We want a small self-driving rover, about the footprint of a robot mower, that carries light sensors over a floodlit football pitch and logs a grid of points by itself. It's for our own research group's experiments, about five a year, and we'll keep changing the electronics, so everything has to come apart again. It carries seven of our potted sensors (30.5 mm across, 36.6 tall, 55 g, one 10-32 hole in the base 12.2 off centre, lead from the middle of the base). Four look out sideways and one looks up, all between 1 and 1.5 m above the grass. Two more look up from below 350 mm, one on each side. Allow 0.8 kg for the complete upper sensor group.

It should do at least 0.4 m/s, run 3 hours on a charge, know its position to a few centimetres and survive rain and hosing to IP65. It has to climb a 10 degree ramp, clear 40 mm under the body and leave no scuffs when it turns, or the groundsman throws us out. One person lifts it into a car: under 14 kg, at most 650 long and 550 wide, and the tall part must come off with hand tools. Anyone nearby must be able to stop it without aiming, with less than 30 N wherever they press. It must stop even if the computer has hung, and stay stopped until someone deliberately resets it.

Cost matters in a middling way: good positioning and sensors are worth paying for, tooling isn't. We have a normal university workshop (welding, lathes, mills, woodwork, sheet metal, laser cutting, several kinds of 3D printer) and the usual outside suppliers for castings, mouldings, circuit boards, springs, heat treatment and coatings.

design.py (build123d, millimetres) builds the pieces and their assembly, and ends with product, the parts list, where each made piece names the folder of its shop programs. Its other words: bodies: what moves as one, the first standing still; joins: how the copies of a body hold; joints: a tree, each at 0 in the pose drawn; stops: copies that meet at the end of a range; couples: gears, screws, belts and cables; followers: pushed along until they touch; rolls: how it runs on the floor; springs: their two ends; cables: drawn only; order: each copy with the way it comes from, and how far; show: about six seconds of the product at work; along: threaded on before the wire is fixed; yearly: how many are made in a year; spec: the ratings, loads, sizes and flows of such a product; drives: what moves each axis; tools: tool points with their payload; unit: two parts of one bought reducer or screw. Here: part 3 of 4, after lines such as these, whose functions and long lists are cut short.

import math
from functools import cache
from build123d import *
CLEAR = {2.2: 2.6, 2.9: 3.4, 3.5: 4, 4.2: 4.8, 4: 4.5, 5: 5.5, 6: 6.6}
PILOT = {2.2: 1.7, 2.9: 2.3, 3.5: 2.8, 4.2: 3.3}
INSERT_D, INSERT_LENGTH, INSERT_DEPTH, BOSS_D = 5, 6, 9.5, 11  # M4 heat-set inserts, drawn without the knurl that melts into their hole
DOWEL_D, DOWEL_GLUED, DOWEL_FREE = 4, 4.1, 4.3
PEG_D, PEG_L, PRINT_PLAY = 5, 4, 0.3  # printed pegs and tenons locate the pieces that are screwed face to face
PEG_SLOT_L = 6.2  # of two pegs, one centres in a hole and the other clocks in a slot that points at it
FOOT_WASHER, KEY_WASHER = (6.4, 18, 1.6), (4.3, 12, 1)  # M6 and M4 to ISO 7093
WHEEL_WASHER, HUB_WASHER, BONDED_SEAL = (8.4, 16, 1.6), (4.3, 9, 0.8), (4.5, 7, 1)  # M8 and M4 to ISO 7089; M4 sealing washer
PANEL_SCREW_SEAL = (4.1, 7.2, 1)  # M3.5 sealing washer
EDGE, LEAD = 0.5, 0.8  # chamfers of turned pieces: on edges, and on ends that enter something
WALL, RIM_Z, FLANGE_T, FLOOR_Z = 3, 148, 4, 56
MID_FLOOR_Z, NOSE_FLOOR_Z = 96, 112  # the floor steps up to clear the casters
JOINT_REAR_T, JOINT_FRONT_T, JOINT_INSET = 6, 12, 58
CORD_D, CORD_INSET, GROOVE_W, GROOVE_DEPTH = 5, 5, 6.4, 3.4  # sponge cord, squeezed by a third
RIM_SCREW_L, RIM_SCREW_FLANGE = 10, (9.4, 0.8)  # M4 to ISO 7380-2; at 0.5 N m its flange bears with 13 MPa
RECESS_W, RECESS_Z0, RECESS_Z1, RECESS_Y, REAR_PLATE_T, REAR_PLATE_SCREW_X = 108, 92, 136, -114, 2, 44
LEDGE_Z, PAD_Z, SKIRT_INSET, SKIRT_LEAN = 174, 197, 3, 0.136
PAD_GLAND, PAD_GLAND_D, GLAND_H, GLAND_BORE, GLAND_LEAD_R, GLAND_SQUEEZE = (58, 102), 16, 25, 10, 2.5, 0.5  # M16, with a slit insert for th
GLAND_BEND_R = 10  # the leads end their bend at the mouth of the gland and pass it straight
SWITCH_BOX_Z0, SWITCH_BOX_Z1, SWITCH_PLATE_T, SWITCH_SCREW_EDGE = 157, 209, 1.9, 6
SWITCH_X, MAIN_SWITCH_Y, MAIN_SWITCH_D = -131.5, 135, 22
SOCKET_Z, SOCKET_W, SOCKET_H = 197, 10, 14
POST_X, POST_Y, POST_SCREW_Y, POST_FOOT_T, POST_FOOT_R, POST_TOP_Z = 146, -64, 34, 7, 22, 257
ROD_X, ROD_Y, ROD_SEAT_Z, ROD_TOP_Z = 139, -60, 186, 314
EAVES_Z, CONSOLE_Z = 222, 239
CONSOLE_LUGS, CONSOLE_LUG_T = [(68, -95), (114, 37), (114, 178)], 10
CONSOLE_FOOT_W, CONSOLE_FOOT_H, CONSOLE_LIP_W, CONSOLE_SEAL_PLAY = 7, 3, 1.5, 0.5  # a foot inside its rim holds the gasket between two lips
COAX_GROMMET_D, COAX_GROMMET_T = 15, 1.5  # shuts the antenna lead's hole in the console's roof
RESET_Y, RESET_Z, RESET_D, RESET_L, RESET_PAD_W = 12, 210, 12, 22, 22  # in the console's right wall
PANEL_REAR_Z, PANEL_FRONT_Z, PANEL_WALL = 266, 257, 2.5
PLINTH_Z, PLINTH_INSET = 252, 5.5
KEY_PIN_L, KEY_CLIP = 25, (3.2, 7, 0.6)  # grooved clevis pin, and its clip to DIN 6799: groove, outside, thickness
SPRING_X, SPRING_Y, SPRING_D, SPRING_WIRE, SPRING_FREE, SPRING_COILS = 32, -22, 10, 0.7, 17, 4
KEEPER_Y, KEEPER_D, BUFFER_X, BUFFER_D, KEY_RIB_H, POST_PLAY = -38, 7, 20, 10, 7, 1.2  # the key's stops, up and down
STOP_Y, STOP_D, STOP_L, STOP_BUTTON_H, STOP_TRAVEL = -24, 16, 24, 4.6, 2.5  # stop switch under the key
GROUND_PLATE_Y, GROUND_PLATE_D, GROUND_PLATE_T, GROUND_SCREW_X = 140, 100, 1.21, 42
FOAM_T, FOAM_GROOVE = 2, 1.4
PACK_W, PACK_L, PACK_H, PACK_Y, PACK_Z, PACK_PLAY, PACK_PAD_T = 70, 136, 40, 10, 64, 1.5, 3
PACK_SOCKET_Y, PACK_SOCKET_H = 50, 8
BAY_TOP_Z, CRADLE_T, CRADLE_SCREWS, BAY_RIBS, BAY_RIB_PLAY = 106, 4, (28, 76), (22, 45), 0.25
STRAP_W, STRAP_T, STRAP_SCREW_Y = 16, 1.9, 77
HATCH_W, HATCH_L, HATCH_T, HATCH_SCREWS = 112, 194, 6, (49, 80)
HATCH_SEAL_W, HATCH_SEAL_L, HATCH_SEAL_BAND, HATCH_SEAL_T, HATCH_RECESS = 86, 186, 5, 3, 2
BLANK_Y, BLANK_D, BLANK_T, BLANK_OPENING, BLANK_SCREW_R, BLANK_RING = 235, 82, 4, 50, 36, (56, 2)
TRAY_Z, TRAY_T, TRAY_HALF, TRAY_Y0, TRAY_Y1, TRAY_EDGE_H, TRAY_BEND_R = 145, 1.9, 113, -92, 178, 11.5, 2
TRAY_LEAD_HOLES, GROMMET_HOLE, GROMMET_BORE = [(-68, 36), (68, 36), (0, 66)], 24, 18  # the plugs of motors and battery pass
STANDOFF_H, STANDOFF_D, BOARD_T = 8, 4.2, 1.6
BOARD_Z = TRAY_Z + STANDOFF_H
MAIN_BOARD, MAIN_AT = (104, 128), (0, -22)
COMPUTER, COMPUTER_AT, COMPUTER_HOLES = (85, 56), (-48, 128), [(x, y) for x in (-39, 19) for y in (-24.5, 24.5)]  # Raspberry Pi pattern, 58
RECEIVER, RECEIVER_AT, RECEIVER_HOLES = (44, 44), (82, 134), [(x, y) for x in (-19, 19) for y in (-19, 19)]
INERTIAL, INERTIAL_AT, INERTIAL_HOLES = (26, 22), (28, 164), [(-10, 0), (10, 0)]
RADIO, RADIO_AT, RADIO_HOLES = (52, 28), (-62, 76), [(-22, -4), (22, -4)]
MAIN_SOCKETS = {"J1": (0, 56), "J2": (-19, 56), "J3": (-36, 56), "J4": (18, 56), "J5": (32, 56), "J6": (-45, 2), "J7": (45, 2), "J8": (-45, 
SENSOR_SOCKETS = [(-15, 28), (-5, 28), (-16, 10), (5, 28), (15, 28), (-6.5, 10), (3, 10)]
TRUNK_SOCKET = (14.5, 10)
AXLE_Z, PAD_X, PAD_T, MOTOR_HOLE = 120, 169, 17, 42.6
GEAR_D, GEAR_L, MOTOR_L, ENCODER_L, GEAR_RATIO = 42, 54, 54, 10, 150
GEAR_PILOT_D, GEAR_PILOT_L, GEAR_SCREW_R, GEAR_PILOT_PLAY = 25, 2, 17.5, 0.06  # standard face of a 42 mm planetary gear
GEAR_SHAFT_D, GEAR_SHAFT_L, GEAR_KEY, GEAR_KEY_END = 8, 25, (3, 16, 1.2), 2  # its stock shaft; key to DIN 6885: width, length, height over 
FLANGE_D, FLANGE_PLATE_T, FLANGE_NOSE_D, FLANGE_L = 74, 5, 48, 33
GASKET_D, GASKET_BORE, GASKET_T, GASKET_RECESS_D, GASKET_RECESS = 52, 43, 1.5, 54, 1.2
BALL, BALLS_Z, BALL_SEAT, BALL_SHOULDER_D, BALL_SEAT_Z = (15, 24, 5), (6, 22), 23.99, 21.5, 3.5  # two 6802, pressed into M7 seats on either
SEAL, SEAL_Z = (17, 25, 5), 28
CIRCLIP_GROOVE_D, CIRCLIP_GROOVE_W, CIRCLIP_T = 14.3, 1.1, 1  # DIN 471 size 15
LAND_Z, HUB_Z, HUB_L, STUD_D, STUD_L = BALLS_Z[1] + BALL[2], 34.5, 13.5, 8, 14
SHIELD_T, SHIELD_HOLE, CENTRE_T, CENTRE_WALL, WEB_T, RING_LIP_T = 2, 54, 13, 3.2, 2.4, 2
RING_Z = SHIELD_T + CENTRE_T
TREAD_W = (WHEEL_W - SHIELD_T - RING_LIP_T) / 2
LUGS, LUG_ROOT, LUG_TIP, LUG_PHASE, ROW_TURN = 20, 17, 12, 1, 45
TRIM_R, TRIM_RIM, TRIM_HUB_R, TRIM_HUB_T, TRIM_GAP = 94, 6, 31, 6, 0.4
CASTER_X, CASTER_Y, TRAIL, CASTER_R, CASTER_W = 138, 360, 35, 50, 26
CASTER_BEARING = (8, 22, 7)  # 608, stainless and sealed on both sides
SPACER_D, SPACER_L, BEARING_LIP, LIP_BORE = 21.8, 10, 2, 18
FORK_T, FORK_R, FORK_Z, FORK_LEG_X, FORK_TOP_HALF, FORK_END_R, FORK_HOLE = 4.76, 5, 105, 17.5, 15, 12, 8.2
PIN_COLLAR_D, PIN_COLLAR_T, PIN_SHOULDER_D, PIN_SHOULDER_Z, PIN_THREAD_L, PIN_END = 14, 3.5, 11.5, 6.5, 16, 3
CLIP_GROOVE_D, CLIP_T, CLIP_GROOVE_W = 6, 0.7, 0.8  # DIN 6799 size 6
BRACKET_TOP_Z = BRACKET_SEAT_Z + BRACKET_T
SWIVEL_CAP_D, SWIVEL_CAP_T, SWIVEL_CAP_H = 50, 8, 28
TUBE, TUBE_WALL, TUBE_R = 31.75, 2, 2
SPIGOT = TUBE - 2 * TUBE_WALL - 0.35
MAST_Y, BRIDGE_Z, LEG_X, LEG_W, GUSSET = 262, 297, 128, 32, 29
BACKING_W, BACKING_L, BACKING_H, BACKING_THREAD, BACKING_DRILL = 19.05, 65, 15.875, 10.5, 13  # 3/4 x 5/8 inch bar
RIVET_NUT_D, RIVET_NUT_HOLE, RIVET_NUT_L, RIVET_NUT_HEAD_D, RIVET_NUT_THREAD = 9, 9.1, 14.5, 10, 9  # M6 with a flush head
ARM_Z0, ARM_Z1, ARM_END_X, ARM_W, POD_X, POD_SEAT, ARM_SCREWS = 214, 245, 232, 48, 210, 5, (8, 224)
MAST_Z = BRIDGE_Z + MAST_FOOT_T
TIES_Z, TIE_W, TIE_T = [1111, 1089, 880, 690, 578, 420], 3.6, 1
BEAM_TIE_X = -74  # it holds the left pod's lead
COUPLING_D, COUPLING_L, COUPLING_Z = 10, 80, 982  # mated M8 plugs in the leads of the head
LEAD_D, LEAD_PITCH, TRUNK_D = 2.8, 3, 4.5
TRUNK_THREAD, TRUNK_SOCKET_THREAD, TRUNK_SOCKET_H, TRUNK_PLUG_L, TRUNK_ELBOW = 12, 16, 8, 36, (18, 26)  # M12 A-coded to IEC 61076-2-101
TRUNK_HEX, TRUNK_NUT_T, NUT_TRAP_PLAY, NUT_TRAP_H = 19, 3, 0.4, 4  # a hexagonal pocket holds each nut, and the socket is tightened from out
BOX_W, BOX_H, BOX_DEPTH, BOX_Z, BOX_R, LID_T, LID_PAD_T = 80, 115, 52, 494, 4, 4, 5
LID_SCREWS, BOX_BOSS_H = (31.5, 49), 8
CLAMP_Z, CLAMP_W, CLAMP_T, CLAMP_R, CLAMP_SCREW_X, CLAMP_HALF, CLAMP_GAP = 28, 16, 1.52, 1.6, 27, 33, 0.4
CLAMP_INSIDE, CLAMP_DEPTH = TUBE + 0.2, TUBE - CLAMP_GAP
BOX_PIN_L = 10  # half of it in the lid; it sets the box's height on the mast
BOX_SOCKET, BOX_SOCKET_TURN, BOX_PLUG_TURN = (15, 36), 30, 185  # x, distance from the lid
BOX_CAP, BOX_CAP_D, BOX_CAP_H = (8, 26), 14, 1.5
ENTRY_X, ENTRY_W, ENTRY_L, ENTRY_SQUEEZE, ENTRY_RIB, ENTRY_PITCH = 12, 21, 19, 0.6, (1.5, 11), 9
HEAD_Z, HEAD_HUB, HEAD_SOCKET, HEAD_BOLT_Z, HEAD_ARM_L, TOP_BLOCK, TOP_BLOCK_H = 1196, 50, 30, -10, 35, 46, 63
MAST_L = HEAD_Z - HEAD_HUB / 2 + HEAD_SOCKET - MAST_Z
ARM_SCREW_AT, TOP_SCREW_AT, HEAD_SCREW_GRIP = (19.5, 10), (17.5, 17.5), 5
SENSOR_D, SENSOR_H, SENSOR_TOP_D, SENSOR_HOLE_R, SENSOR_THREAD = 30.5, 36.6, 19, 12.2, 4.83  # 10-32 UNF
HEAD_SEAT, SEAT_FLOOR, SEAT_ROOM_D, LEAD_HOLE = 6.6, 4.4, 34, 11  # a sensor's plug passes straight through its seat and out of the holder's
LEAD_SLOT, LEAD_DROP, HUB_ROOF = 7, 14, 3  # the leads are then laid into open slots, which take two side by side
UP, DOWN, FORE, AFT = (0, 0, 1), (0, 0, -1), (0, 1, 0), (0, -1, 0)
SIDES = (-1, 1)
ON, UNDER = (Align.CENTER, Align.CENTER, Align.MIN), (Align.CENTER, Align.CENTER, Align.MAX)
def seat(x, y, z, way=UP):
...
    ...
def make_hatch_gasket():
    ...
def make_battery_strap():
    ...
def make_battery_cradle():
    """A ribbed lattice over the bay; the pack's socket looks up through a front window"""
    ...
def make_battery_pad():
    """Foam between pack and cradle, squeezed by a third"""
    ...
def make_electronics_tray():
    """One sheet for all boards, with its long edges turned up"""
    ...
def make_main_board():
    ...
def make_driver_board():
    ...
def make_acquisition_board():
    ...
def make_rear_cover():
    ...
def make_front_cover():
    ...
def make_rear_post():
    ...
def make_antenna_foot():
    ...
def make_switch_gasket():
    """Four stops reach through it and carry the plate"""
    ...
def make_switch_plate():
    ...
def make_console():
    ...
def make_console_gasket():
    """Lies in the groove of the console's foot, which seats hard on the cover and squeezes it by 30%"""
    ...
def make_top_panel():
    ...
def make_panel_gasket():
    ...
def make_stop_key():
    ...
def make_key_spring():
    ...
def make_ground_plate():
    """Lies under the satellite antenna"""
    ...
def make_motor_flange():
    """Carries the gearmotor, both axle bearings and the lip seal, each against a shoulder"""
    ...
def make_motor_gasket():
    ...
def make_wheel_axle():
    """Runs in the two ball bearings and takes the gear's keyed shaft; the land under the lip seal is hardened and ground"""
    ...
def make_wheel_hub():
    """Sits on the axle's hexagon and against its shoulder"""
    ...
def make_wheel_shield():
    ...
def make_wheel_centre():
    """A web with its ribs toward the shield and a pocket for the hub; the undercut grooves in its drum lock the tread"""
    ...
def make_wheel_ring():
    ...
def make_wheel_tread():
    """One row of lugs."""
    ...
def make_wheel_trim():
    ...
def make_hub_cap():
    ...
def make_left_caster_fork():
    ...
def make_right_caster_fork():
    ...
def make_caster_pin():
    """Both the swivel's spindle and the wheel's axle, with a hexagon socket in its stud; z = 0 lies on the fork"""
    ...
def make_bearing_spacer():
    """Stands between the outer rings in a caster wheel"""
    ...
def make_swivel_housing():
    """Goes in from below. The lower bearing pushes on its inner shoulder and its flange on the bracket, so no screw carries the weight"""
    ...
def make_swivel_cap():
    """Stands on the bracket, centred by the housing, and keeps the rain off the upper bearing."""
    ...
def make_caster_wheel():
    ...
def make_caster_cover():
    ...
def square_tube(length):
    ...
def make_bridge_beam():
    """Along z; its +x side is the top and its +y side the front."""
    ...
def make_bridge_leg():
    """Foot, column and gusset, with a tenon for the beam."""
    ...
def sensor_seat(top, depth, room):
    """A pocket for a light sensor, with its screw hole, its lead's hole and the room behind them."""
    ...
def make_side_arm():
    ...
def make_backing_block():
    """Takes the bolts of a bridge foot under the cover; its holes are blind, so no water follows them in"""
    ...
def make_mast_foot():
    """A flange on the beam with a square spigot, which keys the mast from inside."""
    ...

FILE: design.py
def make_mast():
    with BuildPart() as part:
        square_tube(MAST_L)
        drill(MAST_FOOT_SEATS, CLEAR[6], TUBE_WALL)
        drill([MAST_HEAD_SEAT], CLEAR[5], TUBE)
        drill([MAST_PIN_SEAT], DOWEL_FREE, TUBE_WALL)
    return part.part


BOX_OUTLINE = centred(BOX_W, BOX_H, BOX_R)


def make_mast_box():
    """A cup that opens toward the mast; z runs from its rim to its back."""
    with BuildPart() as part:
        prism(BOX_OUTLINE, 0, BOX_DEPTH)
        chamfer(part.edges().group_by(Axis.Z)[-1], 1.2)
        prism(BOX_OUTLINE, 0, BOX_DEPTH - WALL, WALL, Mode.SUBTRACT)
        lid_screws = level(four(*LID_SCREWS), 0, DOWN)
        post(lid_screws, BOSS_D + 1, BOX_DEPTH - 2)
        drill(lid_screws, INSERT_D, INSERT_DEPTH)
        board_screws = level(ACQUISITION_POINTS, BOARD_SEAT_Z, DOWN)
        boss(board_screws, 6.5, BOX_BOSS_H)
        drill(board_screws, PILOT[2.9], BOX_BOSS_H + 1)
        boss([seat(BOX_CAP[0], BOX_H / 2 + BOX_CAP_H, BOX_CAP[1], FORE)], BOX_CAP_D, BOX_CAP_H)
        # pockets for the slit grommets, open toward the lid, with a rib on each side
        bottom, pocket, (rib_h, rib_l) = -BOX_H / 2, ENTRY_W - ENTRY_SQUEEZE, ENTRY_RIB
        block(BOSS_D / 2 - LID_SCREWS[0], LID_SCREWS[0] - BOSS_D / 2, bottom, bottom + ENTRY_L, 0, pocket + WALL)
        with Locations(*[(side * ENTRY_X, bottom + ENTRY_L / 2, 0) for side in SIDES]):
            Box(pocket - 2 * rib_h, ENTRY_L, pocket - 0.3, align=ON, mode=Mode.SUBTRACT)
            with Locations(*[(0, side * (ENTRY_L + rib_l) / 4, 0) for side in SIDES]):
                Box(pocket, (ENTRY_L - rib_l) / 2, pocket - 0.3, align=ON, mode=Mode.SUBTRACT)
        block(BOX_SOCKET[0] - TRUNK_HEX / 2 - 2 * WALL, LID_SCREWS[0], bottom, bottom + WALL + NUT_TRAP_H, pocket, BOX_DEPTH - 2)
        nut_trap(BOX_SOCKET_SEAT, NUT_TRAP_H)
    return part.part


def make_box_lid():
    """z = 0 lies on the box's rim, and the pads on the mast."""
    with BuildPart() as part:
        prism(BOX_OUTLINE, -LID_T, 0)
        for side in SIDES:
            prism(oblong(-CLAMP_HALF, CLAMP_HALF, side * CLAMP_Z - CLAMP_W / 2, side * CLAMP_Z + CLAMP_W / 2, 2), -LID_T - LID_PAD_T, -LID_T)
        band(BOX_OUTLINE, -FOAM_GROOVE, 0, 1, 4.6, Mode.SUBTRACT)
        prism(centred(BOX_W - 16, 2 * (CLAMP_Z - CLAMP_W / 2), 4), -FOAM_GROOVE, 0, mode=Mode.SUBTRACT)
        drill(level(four(*LID_SCREWS), 0), CLEAR[4], LID_T)
        drill(level(CLAMP_POINTS, -LID_T - LID_PAD_T, DOWN), INSERT_D, INSERT_LENGTH + 1)
        drill([BOX_PIN_SEAT], DOWEL_GLUED, BOX_PIN_L / 2)
    return part.part


def make_box_gasket():
    with BuildPart() as part:
        band(BOX_OUTLINE, 0, FOAM_T, 1.3, 4.3)
    return part.part


def make_mast_clamp():
    """A hat section whose ears stop short of the lid, so that the screws draw it onto the mast; the box pin carries the weight"""
    half, depth, t, small, large = CLAMP_INSIDE / 2, CLAMP_DEPTH, CLAMP_T, CLAMP_R, CLAMP_R + CLAMP_T
    with BuildPart() as part:
        section = mirrored([(half, depth, small), (half, 0, large), (CLAMP_HALF, 0, 0), (CLAMP_HALF, t, 0), (half + t, t, small), (half + t, depth + t, large)])
        extrude(rounded(section, plane=Plane.XZ), CLAMP_W / 2, both=True)
        drill(level(both([(CLAMP_SCREW_X, 0)]), t), CLEAR[4], t)
    return part.part

# ---------------------------------------------------------------- head

def make_head_hub():
    half, socket = HEAD_HUB / 2, TUBE + 0.35
    with BuildPart() as part:
        Box(HEAD_HUB, HEAD_HUB, HEAD_HUB)
        prism(centred(socket, socket, 1.5), -half, HEAD_SOCKET - half, mode=Mode.SUBTRACT)
        chamfer(part.faces().sort_by(Axis.Z)[0].inner_wires()[0].edges(), 0.8)
        drill([seat(0, half, HEAD_BOLT_Z, FORE)], CLEAR[5], HEAD_HUB)
        drill(within(HEAD_ARMS, level(ARM_POINTS, 0)) + within([HEAD_TOP], level(TOP_POINTS, 0)), PILOT[2.9], 9.5)
        peg(within(HEAD_ARMS, level(ARM_PEGS, 0)) + within([HEAD_TOP], level(TOP_PEGS, 0)))
        # the top sensor's lead is laid from above into a channel that runs out to the front arm
        block(-LEAD_SLOT / 2, LEAD_SLOT / 2, -LEAD_SLOT / 2, half, HEAD_SOCKET - half + HUB_ROOF, half, Mode.SUBTRACT)
    return part.part


def sensor_block(width, length, screws, pegs):
    prism(centred(width, width, 1.5), 0, length)
    sensor_seat(Pos(0, 0, length), HEAD_SEAT, length)
    drill(level(screws, length), CLEAR[2.9], length)
    drill(level(screws, length), 6.2, length - HEAD_SCREW_GRIP)
    drill(level(pegs[:1], 0, DOWN), PEG_D + PRINT_PLAY, PEG_L + 1)
    with BuildSketch() as slot:
        with Locations(pegs[1]):
            SlotOverall(PEG_SLOT_L, PEG_D + PRINT_PLAY, rotation=math.degrees(math.atan2(pegs[1][1], pegs[1][0])))
    extrude(slot.sketch, PEG_L + 1, mode=Mode.SUBTRACT)


def make_sensor_arm():
    with BuildPart() as part:
        sensor_block(HEAD_HUB, HEAD_ARM_L, ARM_POINTS, ARM_PEGS)
        with BuildSketch(Plane.XZ):  # the lead's slot in the underside, open toward the hub
            SlotCenterToCenter(2 * LEAD_DROP, LEAD_SLOT, rotation=90)
        extrude(amount=HEAD_HUB / 2, dir=AFT, mode=Mode.SUBTRACT)
    return part.part


def make_top_block():
    with BuildPart() as part:
        sensor_block(TOP_BLOCK, TOP_BLOCK_H, TOP_POINTS, TOP_PEGS)
    return part.part


# ---------------------------------------------------------------- standard parts

def shank(d, length):
    return [(0, -length), (0.39 * d, -length), (d / 2, 0.12 * d - length), (d / 2, 0)]


@cache
def button_screw(d, length):
    """ISO 7380"""
    r, h, key = {4: (3.8, 2.2, 2.5), 5: (4.75, 2.75, 3), 6: (5.25, 3.3, 4)}[d]
    with BuildPart() as part:
        turned([*shank(d, length), (r, 0), (r, 0.15 * h), (0.8 * r, 0.72 * h, r / 2), (0.42 * r, h), (0, h)])
        hexagon(key, 0.4 * h, h, Mode.SUBTRACT)
    return part.part


def make_rim_screw():
    """ISO 7380-2"""
    flange, t = RIM_SCREW_FLANGE
    with BuildPart() as part:
        add(button_screw(4, RIM_SCREW_L))
        Cylinder(flange / 2, t, align=ON)
    return part.part


@cache
def cap_screw(d, length):
    """ISO 4762, and the sensors' 10-32 UNF screw"""
    r, key = {4: (3.5, 3), SENSOR_THREAD: (3.95, 4)}[d]
    with BuildPart() as part:
        turned([*shank(d, length), (r, 0), (r, 0.9 * d), (0.9 * r, d), (0, d)])
        hexagon(key, 0.45 * d, d, Mode.SUBTRACT)
    return part.part


@cache
def pan_screw(d, length):
    """ISO 7045 in M2.5 and M3; the other sizes are pointed and form their own thread."""
    r, h = {2.5: (2.5, 2.1), 3: (2.8, 2.4)}.get(d, (0.95 * d, 0.83 * d))
    tip = shank(d, length) if d in (2.5, 3) else [(0, -length), (0.1 * d, -length), (d / 2, 0.8 * d - length), (d / 2, 0)]
    with BuildPart() as part:
        turned([*tip, (r, 0), (r, 0.52 * h), (0.6 * r, h), (0, h)])
        with Locations((0, 0, h)):
            Box(r, 0.22 * d, h / 2, align=UNDER, mode=Mode.SUBTRACT)
            Box(0.22 * d, r, h / 2, align=UNDER, mode=Mode.SUBTRACT)
    return part.part


@cache
def ring(bore, outside, length, z=0.0):
    """Washers, inserts and standoffs."""
    with BuildPart() as part:
        turned([(bore / 2, z), (outside / 2, z), (outside / 2, z + length), (bore / 2, z + length)])
    return part.part


@cache
def dowel(length):
    """ISO 2338"""
    with BuildPart() as part:
        Cylinder(DOWEL_D / 2, length, align=ON)
        chamfer(part.edges().filter_by(GeomType.CIRCLE), 0.4)
    return part.part


@cache
def nut(d, across, height, collar=0.0):
    with BuildPart() as part:
        hexagon(across, 0, height)
        if collar:
            turned([(0, height), (0.47 * across, height), (0.4 * across, height + collar), (0, height + collar)])
        drill([seat(0, 0, height + collar)], d, height + collar)
    return part.part


def bearing_rings(size):
    """The row of balls is drawn as a ridge of the inner ring, which runs in the outer ring's groove"""
    bore, outside, width = size
    between, ridge = round(bore + 0.32 * (outside - bore), 1) / 2, round(0.05 * (outside - bore), 1)

    def track(play):
        r, z0, z1 = between + play, 0.3 * width - play, 0.7 * width + play
        return [(r, 0), (r, z0), (r + ridge, z0), (r + ridge, z1), (r, z1), (r, width)]

    with BuildPart() as inner:
        turned([(bore / 2, width), (bore / 2, 0), *track(0)])
    with BuildPart() as outer:
        turned([(outside / 2, 0), (outside / 2, width), *track(0.03)[::-1]])
    return inner.part, outer.part


def e_clip(groove, outside, thickness):
    """DIN 6799"""
    with BuildPart() as part:
        Cylinder(outside / 2, thickness, align=ON)
        Cylinder(groove / 2, thickness, align=ON, mode=Mode.SUBTRACT)
        prism([(0, -0.43 * groove, 0), (0.58 * outside, -0.53 * groove, 0), (0.58 * outside, 0.53 * groove, 0), (0, 0.43 * groove, 0)], 0, thickness, mode=Mode.SUBTRACT)
    return part.part


def make_circlip():
    """DIN 471; its lugs are left out"""
    with BuildPart() as part:
        Cylinder(CIRCLIP_GROOVE_D / 2 + 1.7, CIRCLIP_T, align=ON)
        Cylinder(CIRCLIP_GROOVE_D / 2, CIRCLIP_T, align=ON, mode=Mode.SUBTRACT)
        block(0, BALL[0], -1, 1, 0, CIRCLIP_T, Mode.SUBTRACT)
    return part.part


def make_key_pin():
    r, groove, top = DOWEL_D / 2, KEY_CLIP[0] / 2, KEY_CLIP_Z + KEY_CLIP[2] + 0.02
    with BuildPart() as part:
        turned([(0, -KEY_PIN_L), (r - EDGE, -KEY_PIN_L), (r, EDGE - KEY_PIN_L), (r, KEY_CLIP_Z - 0.02), (groove, KEY_CLIP_Z - 0.02), (groove, top), (r, top), (r, 0), (r + 1.2, 0), (r + 1.2, 1), (0, 1)])
    return part.part


def make_rivet_nut():
    """The bulge that forms behind the wall is left out"""
    r, head, plain = RIVET_NUT_D / 2, RIVET_NUT_HEAD_D / 2, RIVET_NUT_THREAD - RIVET_NUT_L
    with BuildPart() as part:
        turned([(3, -RIVET_NUT_L), (r - EDGE, -RIVET_NUT_L), (r, EDGE - RIVET_NUT_L), (r, r - head), (head, 0), (r - 0.7, 0), (r - 0.7, plain), (3, plain)])
    return part.part


def o_ring(bore, cord):
    with BuildPart() as part:
        Torus((bore + cord) / 2, cord / 2)
    return part.part


def make_gland():
    across, bore = 19, GLAND_BORE / 2
    with BuildPart() as part:
        turned([(bore, -8), (PAD_GLAND_D / 2, -8), (PAD_GLAND_D / 2, 5.5), (10.6, 5.5), (10.6, GLAND_H - 3, 6), (7.6, GLAND_H), (bore, GLAND_H)])
        hexagon(across, 0, 3.5)
        drill([seat(0, 0, GLAND_H)], GLAND_BORE, GLAND_H + 8)
    return part.part


def make_gland_insert():
    """The slits through which the leads are laid in are shut"""
    with BuildPart() as part:
        Cylinder(GLAND_BORE / 2 + GLAND_SQUEEZE, 9, align=UNDER)
        drill(level(GLAND_POINTS, 0), LEAD_D, 9)
    return part.part


def make_split_grommet():
    """Along z, with a groove on two sides; the slits through which the leads are laid in are shut"""
    rib_h, rib_l = ENTRY_RIB
    with BuildPart() as part:
        Box(ENTRY_W, ENTRY_W, ENTRY_L, align=ON)
        with Locations(*[(side * (ENTRY_W - rib_h) / 2, 0, ENTRY_L / 2) for side in SIDES]):
            Box(rib_h, ENTRY_W, rib_l, mode=Mode.SUBTRACT)
        drill(level(ENTRY_POINTS, ENTRY_L), LEAD_D, ENTRY_L)
    return part.part


def make_blanking_pin():
    r = LEAD_D / 2 + 0.1
    with BuildPart() as part:
        turned([(0, -1.5), (r + 1.5, -1.5), (r + 1.5, 0), (r, 0), (r, ENTRY_L - 1), (r - EDGE, ENTRY_L), (0, ENTRY_L)])
    return part.part


def make_grommet():
    hole, bore = GROMMET_HOLE / 2, GROMMET_BORE / 2
    with BuildPart() as part:
        turned([(bore, -2), (hole + 0.5, -2), (hole + 1.2, 0), (hole, 0), (hole, TRAY_T), (hole + 2.5, TRAY_T), (hole + 2.5, TRAY_T + 2, 1), (bore, TRAY_T + 2, 1)])
    return part.part


def make_coax_grommet():
    """The slit through which the lead is laid in is shut"""
    bore, neck, rim = LEAD_D / 2, LEAD_HOLE / 2 + GLAND_SQUEEZE, COAX_GROMMET_D / 2
    with BuildPart() as part:
        turned([(bore, -WALL - 2), (neck - 0.5, -WALL - 2), (neck + 0.7, -WALL), (neck, -WALL), (neck, 0), (rim, 0), (rim, COAX_GROMMET_T, 1), (bore, COAX_GROMMET_T)])
    return part.part


def make_cord_seal():
    with BuildPart() as part:
        path = plan(OUTLINE, 0, CORD_INSET).outer_wire()
        sweep(Face(Wire.make_circle(CORD_D / 2, Plane(path @ 0, z_dir=path % 0))), path)
    return part.part


def cable_tie(points, d):
    """Drawn tight over the mast's corners and over what lies on its faces; the head sits on the right rear corner."""
    corner = TUBE / 2 - TUBE_R
    circles = [(x, y, d / 2) for x, y in points] + [(x, y, TUBE_R) for x, y in four(corner, corner)]
    with BuildPart() as part:
        band(wrap(circles), -TIE_W / 2, TIE_W / 2, -TIE_T, 0)
        with PolarLocations(corner * math.sqrt(2) + TUBE_R + 2.1, 1, -45):
            Box(4, 5.5, 5.2)
    return part.part


# ---------------------------------------------------------------- bought units

GEAR_FACE_Z = GASKET_RECESS
GEAR_BACK_Z = GEAR_FACE_Z - GEAR_L
MOTOR_BACK_Z = GEAR_BACK_Z - MOTOR_L
GEAR_THREAD_L = 11


def make_gear_housing():
    """Ring gear and output end plate of the three planetary stages"""
    r, shaft, pilot = GEAR_D / 2, GEAR_SHAFT_D / 2 + 0.04, GEAR_PILOT_D / 2
    with BuildPart() as part:
        turned([(r - 3, GEAR_BACK_Z), (r, GEAR_BACK_Z), (r, GEAR_FACE_Z), (pilot, GEAR_FACE_Z), (pilot, GEAR_FACE_Z + GEAR_PILOT_L), (shaft, GEAR_FACE_Z + GEAR_PILOT_L), (shaft, GEAR_FACE_Z - 13), (r - 3, GEAR_FACE_Z - 13)])
        drill(level(GEAR_POINTS, GEAR_FACE_Z), 4, GEAR_THREAD_L)
    return part.part


def make_gear_output():
    """The planet carriers, and the stock shaft with its key"""
    r, top, shaft, end, (key_w, key_l, key_h) = GEAR_D / 2 - 3.5, GEAR_FACE_Z - 13.2, GEAR_SHAFT_D / 2, GEAR_FACE_Z + GEAR_SHAFT_L, GEAR_KEY
    with BuildPart() as part:
        turned([(4.5, GEAR_BACK_Z + 0.5), (r, GEAR_BACK_Z + 0.5), (r, top), (shaft, top), (shaft, end - EDGE), (shaft - EDGE, end), (0, end), (0, GEAR_BACK_Z + 12), (4.5, GEAR_BACK_Z + 12)])
        with BuildSketch(Plane.YZ):
            with Locations((0, end - GEAR_KEY_END - key_l / 2)):
                SlotOverall(key_l, key_w, rotation=90)
        extrude(amount=shaft + key_h)
    return part.part


def make_motor_stator():
    """Case, windings and both end shields"""
    r = GEAR_D / 2
    with BuildPart() as part:
        turned([(2.54, MOTOR_BACK_Z), (r, MOTOR_BACK_Z), (r, GEAR_BACK_Z - 8), (r - 0.6, GEAR_BACK_Z - 8), (r - 0.6, GEAR_BACK_Z - 7), (r, GEAR_BACK_Z - 7), (r, GEAR_BACK_Z), (2.54, GEAR_BACK_Z), (2.54, GEAR_BACK_Z - 8), (11.5, GEAR_BACK_Z - 8), (11.5, MOTOR_BACK_Z + 6), (2.54, MOTOR_BACK_Z + 6)])
    return part.part


def make_motor_rotor():
    """Magnets, shaft, sun pinion, and the magnet disc that the Hall sensors read"""
    with BuildPart() as part:
        turned([(0, MOTOR_BACK_Z - 4), (8, MOTOR_BACK_Z - 4), (8, MOTOR_BACK_Z - 1), (2.5, MOTOR_BACK_Z - 1), (2.5, MOTOR_BACK_Z + 6.2), (11, MOTOR_BACK_Z + 6.2), (11, GEAR_BACK_Z - 8.2), (2.5, GEAR_BACK_Z - 8.2),
                (2.5, GEAR_BACK_Z + 1), (4.2, GEAR_BACK_Z + 1), (4.2, GEAR_BACK_Z + 11), (0, GEAR_BACK_Z + 11)])
    return part.part


def make_hall_encoder():
    r, back = GEAR_D / 2 - 0.5, MOTOR_BACK_Z - ENCODER_L
    with BuildPart() as part:
        turned([(0, back), (r, back, 2), (r, MOTOR_BACK_Z), (r - 2, MOTOR_BACK_Z), (r - 2, MOTOR_BACK_Z - 5), (0, MOTOR_BACK_Z - 5)])
    return part.part


def make_lip_seal():
    """A sprung lip inside and a dust lip outside."""
    lip, outside, width = SEAL[0] / 2 - 0.2, SEAL[1] / 2, SEAL[2]
    with BuildPart() as part:
        turned([(lip, 1.2), (lip + 1.2, 0.6), (lip + 1.4, width - 1.2), (outside - 1.2, width - 1.2), (outside - 1.2, 0), (outside, 0), (outside, width), (lip + 0.8, width), (lip + 0.1, width - 0.8), (lip + 0.6, 2.6)])
    return part.part


def make_battery():
    """Two layers of seven 18650 cells and their protection board in a sleeve"""
    with BuildPart() as part:
        extrude(rounded(oblong(-PACK_L / 2, PACK_L / 2, 0, PACK_H, 9), plane=Plane.YZ), PACK_W / 2, both=True)
        with Locations((0, PACK_SOCKET_Y, PACK_H)):
            Box(11, 6, PACK_SOCKET_H, align=ON)
    return part.part


def module(size, holes, parts):
    """A bought board with its larger parts, given as (x0, x1, y0, y1, height)"""
    with BuildPart() as part:
        prism(centred(*size, 3), 0, BOARD_T)
        for x0, x1, y0, y1, height in parts:
            block(x0, x1, y0, y1, BOARD_T, BOARD_T + height)
        drill(level(holes, BOARD_T), 2.75, BOARD_T)
    return part.part


def make_computer():
    return module(COMPUTER, COMPUTER_HOLES, [(27, 44.5, -26, -12, 16), (27, 44.5, -8, 6, 16), (23, 44.5, 10, 26, 13.5), (-35, 15, 22, 27, 8.5), (-21, -6, -3, 12, 8), (-2, 9, -3, 12, 1.2), (-35, -26, -29, -21, 3.2), (-20, -13, -29, -21, 3), (-7, 0, -29, -21, 3)])


def make_satellite_receiver():
    return module(RECEIVER, RECEIVER_HOLES, [(-11, 11, -8, 9, 2.6), (-4.5, 4.5, -22, -14, 3.4), (-21, -14, -4, 4, 8)])


def make_inertial_unit():
    return module(INERTIAL, INERTIAL_HOLES, [(-2.5, 2.5, -2, 2, 1.2), (-5, 5, -10.5, -6, 6)])


def make_radio_modem():
    return module(RADIO, RADIO_HOLES, [(-8, 14, -9, 9, 3.2), (18, 26, 3, 12, 3.4), (-17.5, -10.5, -13, -6, 8)])


def make_satellite_antenna():
    with BuildPart() as part:
        prism(centred(40, 40, 6), 0, 12)
        fillet(part.edges().group_by(Axis.Z)[-1], 3)
    return part.part


def make_rod_antenna():
    h = ROD_TOP_Z - ROD_SEAT_Z
    with BuildPart() as part:
        turned([(0, -8), (4, -8), (4, 0), (7.5, 0), (7.5, 14), (7, 15), (8, h, 1.5), (0, h)])
    return part.part


def make_light_sensor():
    """The lead leaves the middle of its base"""
    r, top = SENSOR_D / 2, SENSOR_TOP_D / 2
    with BuildPart() as part:
        turned([(0, 0), (r, 0), (r, 10), (r - 1.2, 10.5), (r - 1.2, 12), (r, 13), (r, SENSOR_H - 5.5, 10), (top, SENSOR_H - 1.6), (top / 2, SENSOR_H, 20), (0, SENSOR_H)])
        drill([seat(0, SENSOR_HOLE_R, 0, DOWN)], SENSOR_THREAD, 8)
    return part.part


def make_main_switch():
    r = MAIN_SWITCH_D / 2
    with BuildPart() as part:
        turned([(0, -26), (r - 2, -26), (r - 2, -14), (r, -14), (r, 0), (r + 2, 0), (r + 2, 10), (r, 12), (0, 12)])
    return part.part


def make_switch_button():
    with BuildPart() as part:
        turned([(0, 0), (12.5, 0), (12.5, 6, 3), (0, 6)])
    return part.part


def make_reset_button():
    """The O-ring under its flange is left out"""
    r = RESET_D / 2
    with BuildPart() as part:
        turned([(0, -RESET_L), (r - 1, -RESET_L), (r - 1, -12), (r, -12), (r, 0), (r + 1.2, 0), (r + 1.2, 1.5), (r - 1.5, 2), (r - 1.5, 3), (0, 3)])
    return part.part


def make_charge_socket():
    """A nylon panel socket with two latch arms behind the wall; the gasket under its flange is left out"""
    half = SOCKET_H / 2
    with BuildPart() as part:
        prism(centred(SOCKET_W + 3, SOCKET_H + 3, 1), 0, 2)
        prism(centred(SOCKET_W, SOCKET_H, 1), 2, 11)
        prism(centred(SOCKET_W - 3, SOCKET_H - 3, 0.8), 4, 11, mode=Mode.SUBTRACT)
        block(-SOCKET_W / 2, SOCKET_W / 2, 2.2 - half, half - 2.2, -8, 0)
        for side in SIDES:
            arm = [(half - 1, 0), (half - 1, -7), (half - 0.2, -7), (half + 0.7, -WALL - 0.6), (half + 0.7, -WALL - 0.1), (half, -WALL - 0.1), (half, 0)]
            extrude(rounded([(side * y, z, 0) for y, z in arm][::side], plane=Plane.YZ), 3, both=True)
    return part.part


def make_stop_switch():
    """Mounts in a 16 mm panel hole; the O-ring under its flange is left out"""
    r, floor = STOP_D / 2, -3 - STOP_TRAVEL
    with BuildPart() as part:
        turned([(0, -STOP_L), (r - 1, -STOP_L), (r - 1, -14), (r, -14), (r, 0), (r + 1, 0), (r + 1, 1.2), (r + 0.4, 1.8), (6.05, 1.8), (6.05, -2), (6.8, -2), (6.8, floor), (0, floor)])
    return part.part


def make_stop_switch_button():
    with BuildPart() as part:
        turned([(0, -3), (6.75, -3), (6.75, -2), (6, -2), (6, STOP_BUTTON_H, 0.8), (0, STOP_BUTTON_H)])
    return part.part


def make_trunk_socket():
    """It goes in from outside, tail and plug first; the O-ring under its hexagon is left out"""
    with BuildPart() as part:
        turned([(0, -10), (TRUNK_SOCKET_THREAD / 2, -10), (TRUNK_SOCKET_THREAD / 2, 0), (7.5, 0), (7.5, TRUNK_SOCKET_H), (0, TRUNK_SOCKET_H)])
        hexagon(TRUNK_HEX, 0, 3)
        drill([seat(0, 0, TRUNK_SOCKET_H)], TRUNK_THREAD, TRUNK_SOCKET_H)
    return part.part


def trunk_plug(*body):
    r = TRUNK_THREAD / 2
    turned([(0, -6), (r - EDGE, -6), (r, EDGE - 6), (r, 0), (7.2, 0), (7.2, 10), (6.4, 10.5), *body])


def make_hood_plug():
    with BuildPart() as part:
        trunk_plug((6.4, TRUNK_PLUG_L - 12), (3.6, TRUNK_PLUG_L), (0, TRUNK_PLUG_L))
    return part.part


def make_box_plug():
    """Its lead leaves along x."""
    height, reach = TRUNK_ELBOW
    with BuildPart() as part:
        trunk_plug((6.4, height + 6.4, 4), (0, height + 6.4))
        with Locations(seat(0, 0, height, (1, 0, 0))):
            Cone(5.5, 3.2, reach, align=ON)
    return part.part


def make_lead_coupling():
    """Plug and socket, screwed together."""
    r, half = COUPLING_D / 2, COUPLING_L / 2
    end = [(r, 9), (r - 0.6, 9.5), (r - 0.6, 11), (r, 11.5), (r, half - 10), (2.4, half), (0, half)]
    with BuildPart() as part:
        turned([*((x, -z) for x, z in reversed(end)), *end])
    return part.part


def make_vent():
    with BuildPart() as part:
        turned([(1.5, -8), (3.4, -8), (4, -7), (4, 0), (6, 0), (6, 4, 1.5), (0, 4), (0, 2), (1.5, 2)])
    return part.part


# ---------------------------------------------------------------- assembly

if __name__ == "__main__":
    insert, lock_nut = ring(4, INSERT_D, INSERT_LENGTH, -INSERT_LENGTH), nut(8, 13, 6.8, 2.4)
    (ball_inner, ball_outer), (caster_inner, caster_outer) = bearing_rings(BALL), bearing_rings(CASTER_BEARING)
    caster_bearings = within(CASTER_AXES, [Pos(0, 0, BEARING_LIP + z) for z in (0, CASTER_BEARING[2] + SPACER_L)])
    caster_pins = deeper(CASTER_AXES, PIN_SHOULDER_Z - BEARING_LIP)
    trunk_sockets, flip = [HOOD_SOCKET, BOX * BOX_SOCKET_SEAT], Rot(180, 0, 0)
    wheel_bearings = within(DRIVES, [Pos(0, 0, z) for z in BALLS_Z])
    keeper = seat(0, KEEPER_Y, PLINTH_Z - PANEL_WALL, DOWN)

    def copies(piece, places):
        return [place * piece for place in places]

    assembly = Compound(children=[
        make_rear_tub(),  # Rear tub-1
        make_front_tub(),  # Front tub-1
        *copies(dowel(16), deeper(TUB_DOWEL_SEATS, 16)),  # Tub dowel
        *copies(insert, deeper(TUB_JOINT_SEATS, JOINT_REAR_T)),  # Tub joint insert
        *copies(button_screw(4, 12), TUB_JOINT_SEATS),  # Tub joint screw
        Pos(0, BLANK_Y, MID_FLOOR_Z - BLANK_T) * make_floor_blank(),  # Floor blank-1
        Pos(0, BLANK_Y, MID_FLOOR_Z - 0.375 * BLANK_RING[1]) * o_ring(*BLANK_RING),  # Blank O-ring-1
        *copies(pan_screw(3.5, 13), BLANK_SEATS),  # Blank screw
        seat(0, RECESS_Y, RECESS_Z, AFT) * make_rear_plate(),  # Rear plate-1
        *copies(pan_screw(2.9, 9.5), REAR_PLATE_SEATS),  # Rear plate screw
        *copies(make_vent(), [VENT_SEAT, CONSOLE_VENT_SEAT]),  # Vent
        Pos(0, PACK_Y, PACK_Z) * make_battery(),  # Battery-1
        Pos(0, PACK_Y, BAY_TOP_Z - PACK_PAD_T) * make_battery_pad(),  # Battery pad-1
        Pos(0, PACK_Y, BAY_TOP_Z) * make_battery_cradle(),  # Battery cradle-1
        *copies(pan_screw(3.5, 13), CRADLE_SEATS),  # Cradle screw
        Pos(0, PACK_Y, PACK_Z - STRAP_T) * make_battery_strap(),  # Battery strap-1
        *copies(insert, deeper(STRAP_SEATS, STRAP_T)),  # Strap insert
        *copies(button_screw(4, 8), STRAP_SEATS),  # Strap screw
        Pos(0, PACK_Y, FLOOR_Z - HATCH_T) * make_battery_hatch(),  # Battery hatch-1
        Pos(0, PACK_Y, FLOOR_Z - HATCH_RECESS) * make_hatch_gasket(),  # Hatch gasket-1
        *copies(insert, deeper(HATCH_SEATS, HATCH_T)),  # Hatch insert
        *copies(button_screw(4, 12), HATCH_SEATS),  # Hatch screw

        *copies(make_gear_housing(), DRIVES),  # Gear housing
        *copies(make_gear_output(), SHAFTS),  # Gear output
        *copies(make_motor_stator(), DRIVES),  # Motor stator
        *copies(make_motor_rotor(), DRIVES),  # Motor rotor
        *copies(make_hall_encoder(), DRIVES),  # Hall encoder
        *copies(make_motor_flange(), DRIVES),  # Motor flange
        *copies(make_motor_gasket(), deeper(DRIVES, GASKET_T - GASKET_RECESS)),  # Motor gasket
        *copies(make_wheel_axle(), SHAFTS),  # Wheel axle
        *copies(make_circlip(), deeper(SHAFTS, CIRCLIP_T + 0.07 - BALLS_Z[0])),  # Axle circlip
        *copies(ball_inner, wheel_bearings),  # Wheel bearing inner ring
        *copies(ball_outer, wheel_bearings),  # Wheel bearing outer ring
        *copies(make_lip_seal(), deeper(DRIVES, -SEAL_Z)),  # Lip seal
        *copies(ring(*BONDED_SEAL), GEAR_SEATS),  # Gear screw seal
        *copies(cap_screw(4, 35), deeper(GEAR_SEATS, -BONDED_SEAL[2])),  # Gear screw
        *copies(insert, deeper(FLANGE_SEATS, FLANGE_PLATE_T)),  # Flange insert
        *copies(button_screw(4, 12), FLANGE_SEATS),  # Flange screw

        *copies(make_wheel_hub(), deeper(SHAFTS, -HUB_Z)),  # Wheel hub
        *copies(ring(*WHEEL_WASHER), deeper(SHAFTS, -HUB_Z - HUB_L)),  # Wheel washer
        *copies(lock_nut, deeper(SHAFTS, -HUB_Z - HUB_L - WHEEL_WASHER[2])),  # Wheel nut
        *copies(make_wheel_shield(), WHEELS),  # Wheel shield
        *copies(make_wheel_centre(), deeper(WHEELS, -SHIELD_T)),  # Wheel centre
        *copies(make_wheel_tread(), within(WHEELS, [Pos(0, 0, SHIELD_T + row * TREAD_W) * Rot(0, 0, row * ROW_TURN) for row in (0, 1)])),  # Wheel tread
        *copies(make_wheel_ring(), deeper(WHEELS, -RING_Z)),  # Wheel ring
        *copies(make_wheel_trim(), deeper(WHEELS, -RING_Z)),  # Wheel trim
        *copies(make_hub_cap(), deeper(WHEELS, -RING_Z - TRIM_HUB_T)),  # Hub cap
        *copies(pan_screw(4.2, 25), within(WHEELS, level(TAB_POINTS, 0, DOWN))),  # Shield screw
        *copies(ring(*HUB_WASHER), HUB_SEATS),  # Hub washer
        *copies(button_screw(4, 20), deeper(HUB_SEATS, -HUB_WASHER[2])),  # Hub screw

        CASTERS[0] * make_left_caster_fork(),  # Left caster fork-1
        CASTERS[1] * make_right_caster_fork(),  # Right caster fork-1
        *copies(make_caster_pin(), caster_pins),  # Caster pin
        *copies(lock_nut, within(deeper(caster_pins, FORK_T), [flip])),  # Caster nut
        *copies(caster_inner, caster_bearings),  # Caster bearing inner ring
        *copies(caster_outer, caster_bearings),  # Caster bearing outer ring
        *copies(make_bearing_spacer(), deeper(CASTER_WHEELS, -BEARING_LIP - CASTER_BEARING[2])),  # Bearing spacer
        *copies(e_clip(CLIP_GROOVE_D, 12, CLIP_T), deeper(CASTER_AXES, -CASTER_W - 0.1)),  # Caster clip
        *copies(make_swivel_housing(), SWIVELS),  # Swivel housing
        *copies(make_swivel_cap(), deeper(CASTERS, -BRACKET_TOP_Z)),  # Swivel cap
        *copies(button_screw(4, 30), within(CASTERS, level(SWIVEL_POINTS, BRACKET_TOP_Z + SWIVEL_CAP_T))),  # Swivel screw
        *copies(make_caster_wheel(), CASTER_WHEELS),  # Caster wheel
        *copies(make_caster_cover(), deeper(CASTER_WHEELS, -CASTER_W)),  # Caster cover
        *copies(pan_screw(2.9, 9.5), within(CASTER_WHEELS, level(CASTER_POINTS, CASTER_W + 2))),  # Caster cover screw

        Pos(0, 0, TRAY_Z) * make_electronics_tray(),  # Electronics tray-1
        *copies(insert, deeper(TRAY_SEATS, TRAY_T)),  # Tray insert
        *copies(button_screw(4, 8), TRAY_SEATS),  # Tray screw
        *copies(make_grommet(), level(TRAY_LEAD_HOLES, TRAY_Z)),  # Grommet
        *copies(ring(3, STANDOFF_D, STANDOFF_H), level(BOARD_POINTS, TRAY_Z)),  # Board standoff
        *copies(ring(2.5, STANDOFF_D, STANDOFF_H), level(MODULE_POINTS, TRAY_Z)),  # Module standoff
        Pos(*MAIN_AT, BOARD_Z) * make_main_board(),  # Main board-1

        *copies(make_driver_board(), level(DRIVERS_AT, BOARD_Z)),  # Driver board
        Pos(*COMPUTER_AT, BOARD_Z) * make_computer(),  # Computer-1
        Pos(*RECEIVER_AT, BOARD_Z) * make_satellite_receiver(),  # Satellite receiver-1
        Pos(*INERTIAL_AT, BOARD_Z) * make_inertial_unit(),  # Inertial unit-1
        Pos(*RADIO_AT, BOARD_Z) * make_radio_modem(),  # Radio modem-1
        *copies(pan_screw(3, 6), level(BOARD_POINTS, BOARD_Z + BOARD_T)),  # Board screw
        *copies(pan_screw(2.5, 6), level(MODULE_POINTS, BOARD_Z + BOARD_T)),  # Module screw

        Pos(0, 0, RIM_Z - GROOVE_DEPTH / 2) * make_cord_seal(),  # Cord seal-1
        make_rear_cover(),  # Rear cover-1
        make_front_cover(),  # Front cover-1
        *copies(dowel(16), deeper(COVER_DOWEL_SEATS, 16)),  # Cover dowel
        *copies(insert, deeper(COVER_JOINT_SEATS, JOINT_REAR_T)),  # Cover joint insert
        *copies(button_screw(4, 12), COVER_JOINT_SEATS),  # Cover joint screw
        *copies(insert, deeper(RIM_SEATS, FLANGE_T)),  # Rim insert
        *copies(make_rim_screw(), RIM_SEATS),  # Rim screw
        CONSOLE_GLAND * make_gland(),  # Gland-1
        CONSOLE_GLAND * Pos(0, 0, GLAND_H - 1) * make_gland_insert(),  # Gland insert-1
        CONSOLE_GLAND * Pos(0, 0, -WALL) * flip * nut(PAD_GLAND_D, 22, 5),  # Gland nut-1
        *copies(make_trunk_socket(), trunk_sockets),  # Trunk socket
        *copies(nut(TRUNK_SOCKET_THREAD, TRUNK_HEX, TRUNK_NUT_T), within(deeper(trunk_sockets, WALL), [flip])),  # Trunk socket nut
        HOOD_SOCKET * Pos(0, 0, TRUNK_SOCKET_H) * make_hood_plug(),  # Hood plug-1
        Pos(*SWITCH_MID, SWITCH_BOX_Z1 - FOAM_GROOVE) * make_switch_gasket(),  # Switch gasket-1
        Pos(*SWITCH_MID, SWITCH_BOX_Z1) * make_switch_plate(),  # Switch plate-1
        *copies(pan_screw(2.9, 9.5), level(shifted(SWITCH_POINTS, SWITCH_MID), SWITCH_TOP_Z)),  # Switch plate screw
        Pos(SWITCH_X, MAIN_SWITCH_Y, SWITCH_TOP_Z) * make_main_switch(),  # Main switch-1
        Pos(SWITCH_X, MAIN_SWITCH_Y, SWITCH_TOP_Z + 12) * make_switch_button(),  # Main switch button-1
        Pos(SWITCH_X, MAIN_SWITCH_Y, SWITCH_BOX_Z1) * flip * nut(MAIN_SWITCH_D, 25, 3),  # Main switch nut-1
        SOCKET_SEAT * make_charge_socket(),  # Charge socket-1
        POSTS[0] * make_rear_post(),  # Rear post-1
        POSTS[1] * make_antenna_foot(),  # Antenna foot-1
        *copies(pan_screw(3.5, 16), within(POSTS, level(POST_POINTS, POST_FOOT_T))),  # Post screw
        Pos(ROD_X, ROD_Y, ROD_SEAT_Z) * make_rod_antenna(),  # Rod antenna-1
        Pos(ROD_X, ROD_Y, ROD_SEAT_Z - WALL) * flip * nut(8, 13, 4),  # Antenna nut-1

        make_console(),  # Console-1
        Pos(0, 0, PAD_Z + FOAM_GROOVE - FOAM_T) * make_console_gasket(),  # Console gasket-1
        COAX_HOLE * make_coax_grommet(),  # Coax grommet-1
        *copies(insert, deeper(CONSOLE_SEATS, CONSOLE_LUG_T)),  # Console insert
        *copies(button_screw(4, 16), CONSOLE_SEATS),  # Console screw
        make_top_panel(),  # Top panel-1
        Pos(0, 0, CONSOLE_Z + FOAM_GROOVE - FOAM_T) * make_panel_gasket(),  # Panel gasket-1
        *copies(ring(*PANEL_SCREW_SEAL), PANEL_SEATS),  # Panel screw seal
        *copies(pan_screw(3.5, 13), deeper(PANEL_SEATS, -PANEL_SCREW_SEAL[2])),  # Panel screw
        make_stop_key(),  # Stop key-1
        *copies(make_key_pin(), KEY_PINS),  # Key pin
        *copies(e_clip(*KEY_CLIP), [pin * Pos(0, 0, KEY_CLIP_Z) * Rot(0, 0, -90 * side) for side, pin in zip(SIDES, KEY_PINS)]),  # Key clip
        *copies(make_key_spring(), level(both([(SPRING_X, SPRING_Y)]), PLINTH_Z)),  # Key spring
        keeper * ring(*KEY_WASHER),  # Key washer-1
        keeper * Pos(0, 0, KEY_WASHER[2]) * pan_screw(3.5, 13),  # Key screw-1
        STOP_SEAT * make_stop_switch(),  # Stop switch-1
        STOP_SEAT * make_stop_switch_button(),  # Stop switch button-1
        STOP_SEAT * Pos(0, 0, -WALL) * flip * nut(STOP_D, 19, 2.5),  # Stop switch nut-1
        RESET_SEAT * make_reset_button(),  # Reset button-1
        RESET_SEAT * Pos(0, 0, -CONSOLE_FOOT_W) * flip * nut(RESET_D, 14, 2.5),  # Reset button nut-1
        Pos(0, GROUND_PLATE_Y, CONSOLE_Z) * make_ground_plate(),  # Ground plate-1
        *copies(pan_screw(2.9, 9.5), level(GROUND_POINTS, CONSOLE_Z + GROUND_PLATE_T)),  # Ground plate screw
        Pos(0, GROUND_PLATE_Y, CONSOLE_Z + GROUND_PLATE_T) * make_satellite_antenna(),  # Satellite antenna-1

        *copies(make_backing_block(), within(LEGS, [Pos(LEG_MID_X, 0, LEDGE_Z - WALL - BACKING_H)])),  # Backing block
        *copies(make_bridge_leg(), LEGS),  # Bridge leg
        *copies(ring(*FOOT_WASHER), FOOT_SEATS),  # Foot washer
        *copies(button_screw(6, 20), deeper(FOOT_SEATS, -FOOT_WASHER[2])),  # Foot bolt
        Plane((LEG_X, MAST_Y, BEAM_Z), x_dir=UP, z_dir=(-1, 0, 0)).location * make_bridge_beam(),  # Bridge beam-1
        *copies(insert, deeper(TENON_SEATS, (TUBE - SPIGOT) / 2)),  # Tenon insert
        *copies(button_screw(4, 8), TENON_SEATS),  # Tenon screw
        *copies(make_side_arm(), LEGS),  # Side arm
        *copies(pan_screw(4.2, 25), within(LEGS, ARM_SEATS)),  # Side arm screw
        *copies(make_rivet_nut(), level(shifted(MAST_BOLT_POINTS, (0, MAST_Y)), BRIDGE_Z)),  # Rivet nut
        Pos(0, MAST_Y, BRIDGE_Z) * make_mast_foot(),  # Mast foot-1
        *copies(button_screw(6, 20), level(shifted(MAST_BOLT_POINTS, (0, MAST_Y)), MAST_Z)),  # Mast foot bolt
        Pos(0, MAST_Y, MAST_Z) * make_mast(),  # Mast-1
        *copies(button_screw(6, 12), within([Pos(0, MAST_Y, MAST_Z)], MAST_FOOT_SEATS)),  # Mast screw
        *copies(cable_tie(TIED_POINTS, LEAD_D), [Pos(0, MAST_Y, z) for z in TIES_Z]),  # Cable tie
        *copies(make_lead_coupling(), level(shifted(COUPLING_POINTS, (0, MAST_Y)), COUPLING_Z)),  # Lead coupling
        Pos(0, MAST_Y, COUPLING_Z) * cable_tie(COUPLING_POINTS, COUPLING_D),  # Coupling tie-1
        Pos(BEAM_TIE_X, MAST_Y, BEAM_Z) * Rot(0, 90, 0) * cable_tie([(0, -LEAD_OUT)], LEAD_D),  # Beam tie-1

        BOX * make_mast_box(),  # Mast box-1
        BOX * make_box_lid(),  # Box lid-1
        BOX * BOX_PIN_SEAT * Pos(0, 0, -BOX_PIN_L / 2) * dowel(BOX_PIN_L),  # Box pin-1
        BOX * Pos(0, 0, -FOAM_GROOVE) * make_box_gasket(),  # Box gasket-1
        *copies(insert, deeper(LID_SEATS, LID_T)),  # Lid insert
        *copies(ring(*BONDED_SEAL), LID_SEATS),  # Lid screw seal
        *copies(button_screw(4, 10), deeper(LID_SEATS, -BONDED_SEAL[2])),  # Lid screw
        ACQUISITION * make_acquisition_board(),  # Acquisition board-1
        *copies(pan_screw(2.9, 9.5), within([BOX], level(ACQUISITION_POINTS, BOARD_SEAT_Z - BOARD_T, DOWN))),  # Acquisition screw
        *copies(make_split_grommet(), within([BOX], ENTRY_SEATS)),  # Split grommet
        BOX * ENTRY_SEATS[0] * Pos(*ENTRY_POINTS[0]) * make_blanking_pin(),  # Blanking pin-1
        BOX_PLUG * make_box_plug(),  # Box plug-1
        *copies(make_mast_clamp(), [seat(0, MAST_Y - TUBE / 2 + CLAMP_GAP, BOX_Z + side * CLAMP_Z, FORE) for side in SIDES]),  # Mast clamp
        *copies(insert, within([BOX], level(CLAMP_POINTS, -LID_T - LID_PAD_T, DOWN))),  # Clamp insert
        *copies(button_screw(4, 8), within([BOX], level(CLAMP_POINTS, -LID_T - LID_PAD_T - CLAMP_GAP - CLAMP_T, DOWN))),  # Clamp screw

        HEAD * make_head_hub(),  # Head hub-1
        HEAD * seat(0, HEAD_HUB / 2, HEAD_BOLT_Z, FORE) * button_screw(5, 60),  # Head bolt-1
        HEAD * seat(0, -HEAD_HUB / 2, HEAD_BOLT_Z, AFT) * nut(5, 8, 4.7, 1.5),  # Head nut-1
        *copies(make_sensor_arm(), within([HEAD], HEAD_ARMS)),  # Sensor arm
        HEAD * HEAD_TOP * make_top_block(),  # Top block-1
        *copies(pan_screw(2.9, 13), within([HEAD], within(HEAD_ARMS, level(ARM_POINTS, HEAD_SCREW_GRIP)) + within([HEAD_TOP], level(TOP_POINTS, HEAD_SCREW_GRIP)))),  # Head screw
        *copies(make_light_sensor(), SENSORS),  # Light sensor
        *copies(cap_screw(SENSOR_THREAD, 9.5), within(SENSORS, [seat(0, SENSOR_HOLE_R, -SEAT_FLOOR, DOWN)])),  # Sensor screw
    ])


# ---------------------------------------------------------------- wiring

def lead(d, *corners, finish="black rubber", widest=150):
    """A cable on the chassis that rounds each of its corners as widely as their spacing allows."""
    points = [Vector(p) for p in corners]
    ways = [(b - a).normalized() for a, b in zip(points, points[1:])]
    turns = [0, *(math.tan(math.radians(a.get_angle(b)) / 2) for a, b in zip(ways, ways[1:])), 0]
    radii = [min(0.98 * (b - a).length / (s + t or 1e-9), widest) for a, b, s, t in zip(points, points[1:], turns, turns[1:])]
    through = [(points[0], ways[0])]
    for k in range(1, len(points) - 1):
        run = turns[k] * min(radii[k - 1], radii[k])
        through += [(points[k] - ways[k - 1] * run, ways[k - 1]), (points[k] + ways[k] * run, ways[k])]
    through.append((points[-1], ways[-1]))
    kept = [stop for stop, after in zip(through, through[1:] + [None]) if after is None or stop is through[0] or (after[0] - stop[0]).length > 2]
    return {"d": d, "finish": finish, "through": [["chassis", [round(v, 2) for v in p], [round(v, 3) for v in w]] for p, w in kept]}


def plug(at, socket, height):
    """The last two corners of a lead that comes down from height onto a socket of the tray."""
    x, y = at[0] + socket[0], at[1] + socket[1]
    return [(x, y, height), (x, y, BOARD_Z + BOARD_T)]


def main(reference, height):
    return plug(MAIN_AT, MAIN_SOCKETS[reference], height)


def service_loop(out_x, y0, y1, z, reference):
    """Aft along a lane over the boards, round, and forward to a socket of the main board."""
    return [(out_x, y0, z), (out_x, y1, z), (MAIN_AT[0] + MAIN_SOCKETS[reference][0], y1, z), *main(reference, z)]


def through_gland(hole):
    return [(*shifted(GLAND_POINTS, PAD_GLAND)[hole], z) for z in (PAD_Z + GLAND_H + GLAND_BEND_R, PAD_Z - 18)]


def into_box(grommet, hole, socket, loop_z):
    """From under a grommet of the mast box up to a socket of the acquisition board."""
    x, y, _ = (BOX * ENTRY_SEATS[grommet] * Pos(*ENTRY_POINTS[hole])).position
    end = (ACQUISITION * Pos(*SENSOR_SOCKETS[socket], BOARD_T)).position
    return [(x, y, loop_z), (x, y, BOX_Z - 28), (end.X, y, BOX_Z - 10), (end.X, y, end.Z), end]


def on_mast(point, z, out=LEAD_OUT):
    """A place on the face of the mast that a coupling lies on."""
    x, y = (v * out / COUPLING_OUT if abs(v) == COUPLING_OUT else math.copysign(LEAD_PITCH / 2, v) if v else 0 for v in point)
    return (x, MAST_Y + y, z)


def head_lead(k, *start):
    """From a sensor through the slot under an arm, under the ties, to the top of its coupling."""
    point, drop, top = COUPLING_POINTS[k], HEAD_HUB / 2 + LEAD_DROP, COUPLING_Z + COUPLING_L / 2
    x, y = (round(v / COUPLING_OUT) * SENSOR_BASE for v in point)
    start = start or [(x, MAST_Y + y, HEAD_Z), on_mast(point, HEAD_Z, drop)]
    return lead(LEAD_D, *start, on_mast(point, HEAD_Z - 34, drop), on_mast(point, HEAD_Z - 56), on_mast(point, top + 45), *((point[0], MAST_Y + point[1], z) for z in (top + 15, top)))


def mast_lead(k, bow, side, aside, *lower):
    """From the foot of a coupling down the mast, round to one of its sides, and over the box's clamps."""
    point, foot, clamp = COUPLING_POINTS[k], COUPLING_Z - COUPLING_L / 2, LEAD_OUT + CLAMP_T + 0.6
    beside = [(side * x, MAST_Y + aside, z) for x, z in ((LEAD_OUT, 598), (LEAD_OUT, 565), (clamp, 545), (clamp, 448), (LEAD_OUT, 432), (LEAD_OUT, lower[0][2]))]
    return lead(LEAD_D, *((point[0], MAST_Y + point[1], z) for z in (foot, foot - 15)), on_mast(point, foot - 45), on_mast(point, 672), *((x, MAST_Y + y, z) for x, y, z in bow), *beside, *lower)


SENSOR_BASE = HEAD_HUB / 2 + HEAD_ARM_L - HEAD_SEAT
POD_Z, MOTOR_END_X, PACK_SOCKET = ARM_Z1 - POD_SEAT, PAD_X + MOTOR_BACK_Z - ENCODER_L, (0, PACK_Y + PACK_SOCKET_Y)
TOP_LEAD = [(0, MAST_Y, HEAD_Z + HEAD_HUB / 2 + TOP_BLOCK_H - HEAD_SEAT), (0, MAST_Y, HEAD_Z + 12), (LEAD_PITCH / 2, MAST_Y + HEAD_HUB / 2 + LEAD_DROP, HEAD_Z + 12)]
LOOP_LOW, LOOP_HIGH, USB_Z, USB_X = 185, 190.5, BOARD_Z + BOARD_T + 1.8, COMPUTER_AT[0] + 44.5
RECEIVER_COAX, RADIO_COAX, COAX_Z = (RECEIVER_AT[0] - 17.5, RECEIVER_AT[1]), (RADIO_AT[0] - 14, RADIO_AT[1] - 9.5), BOARD_Z + BOARD_T + 8
BOX_TAIL, TRUNK_END = (BOX * BOX_SOCKET_SEAT).position, (ACQUISITION * Pos(*TRUNK_SOCKET, BOARD_T)).position
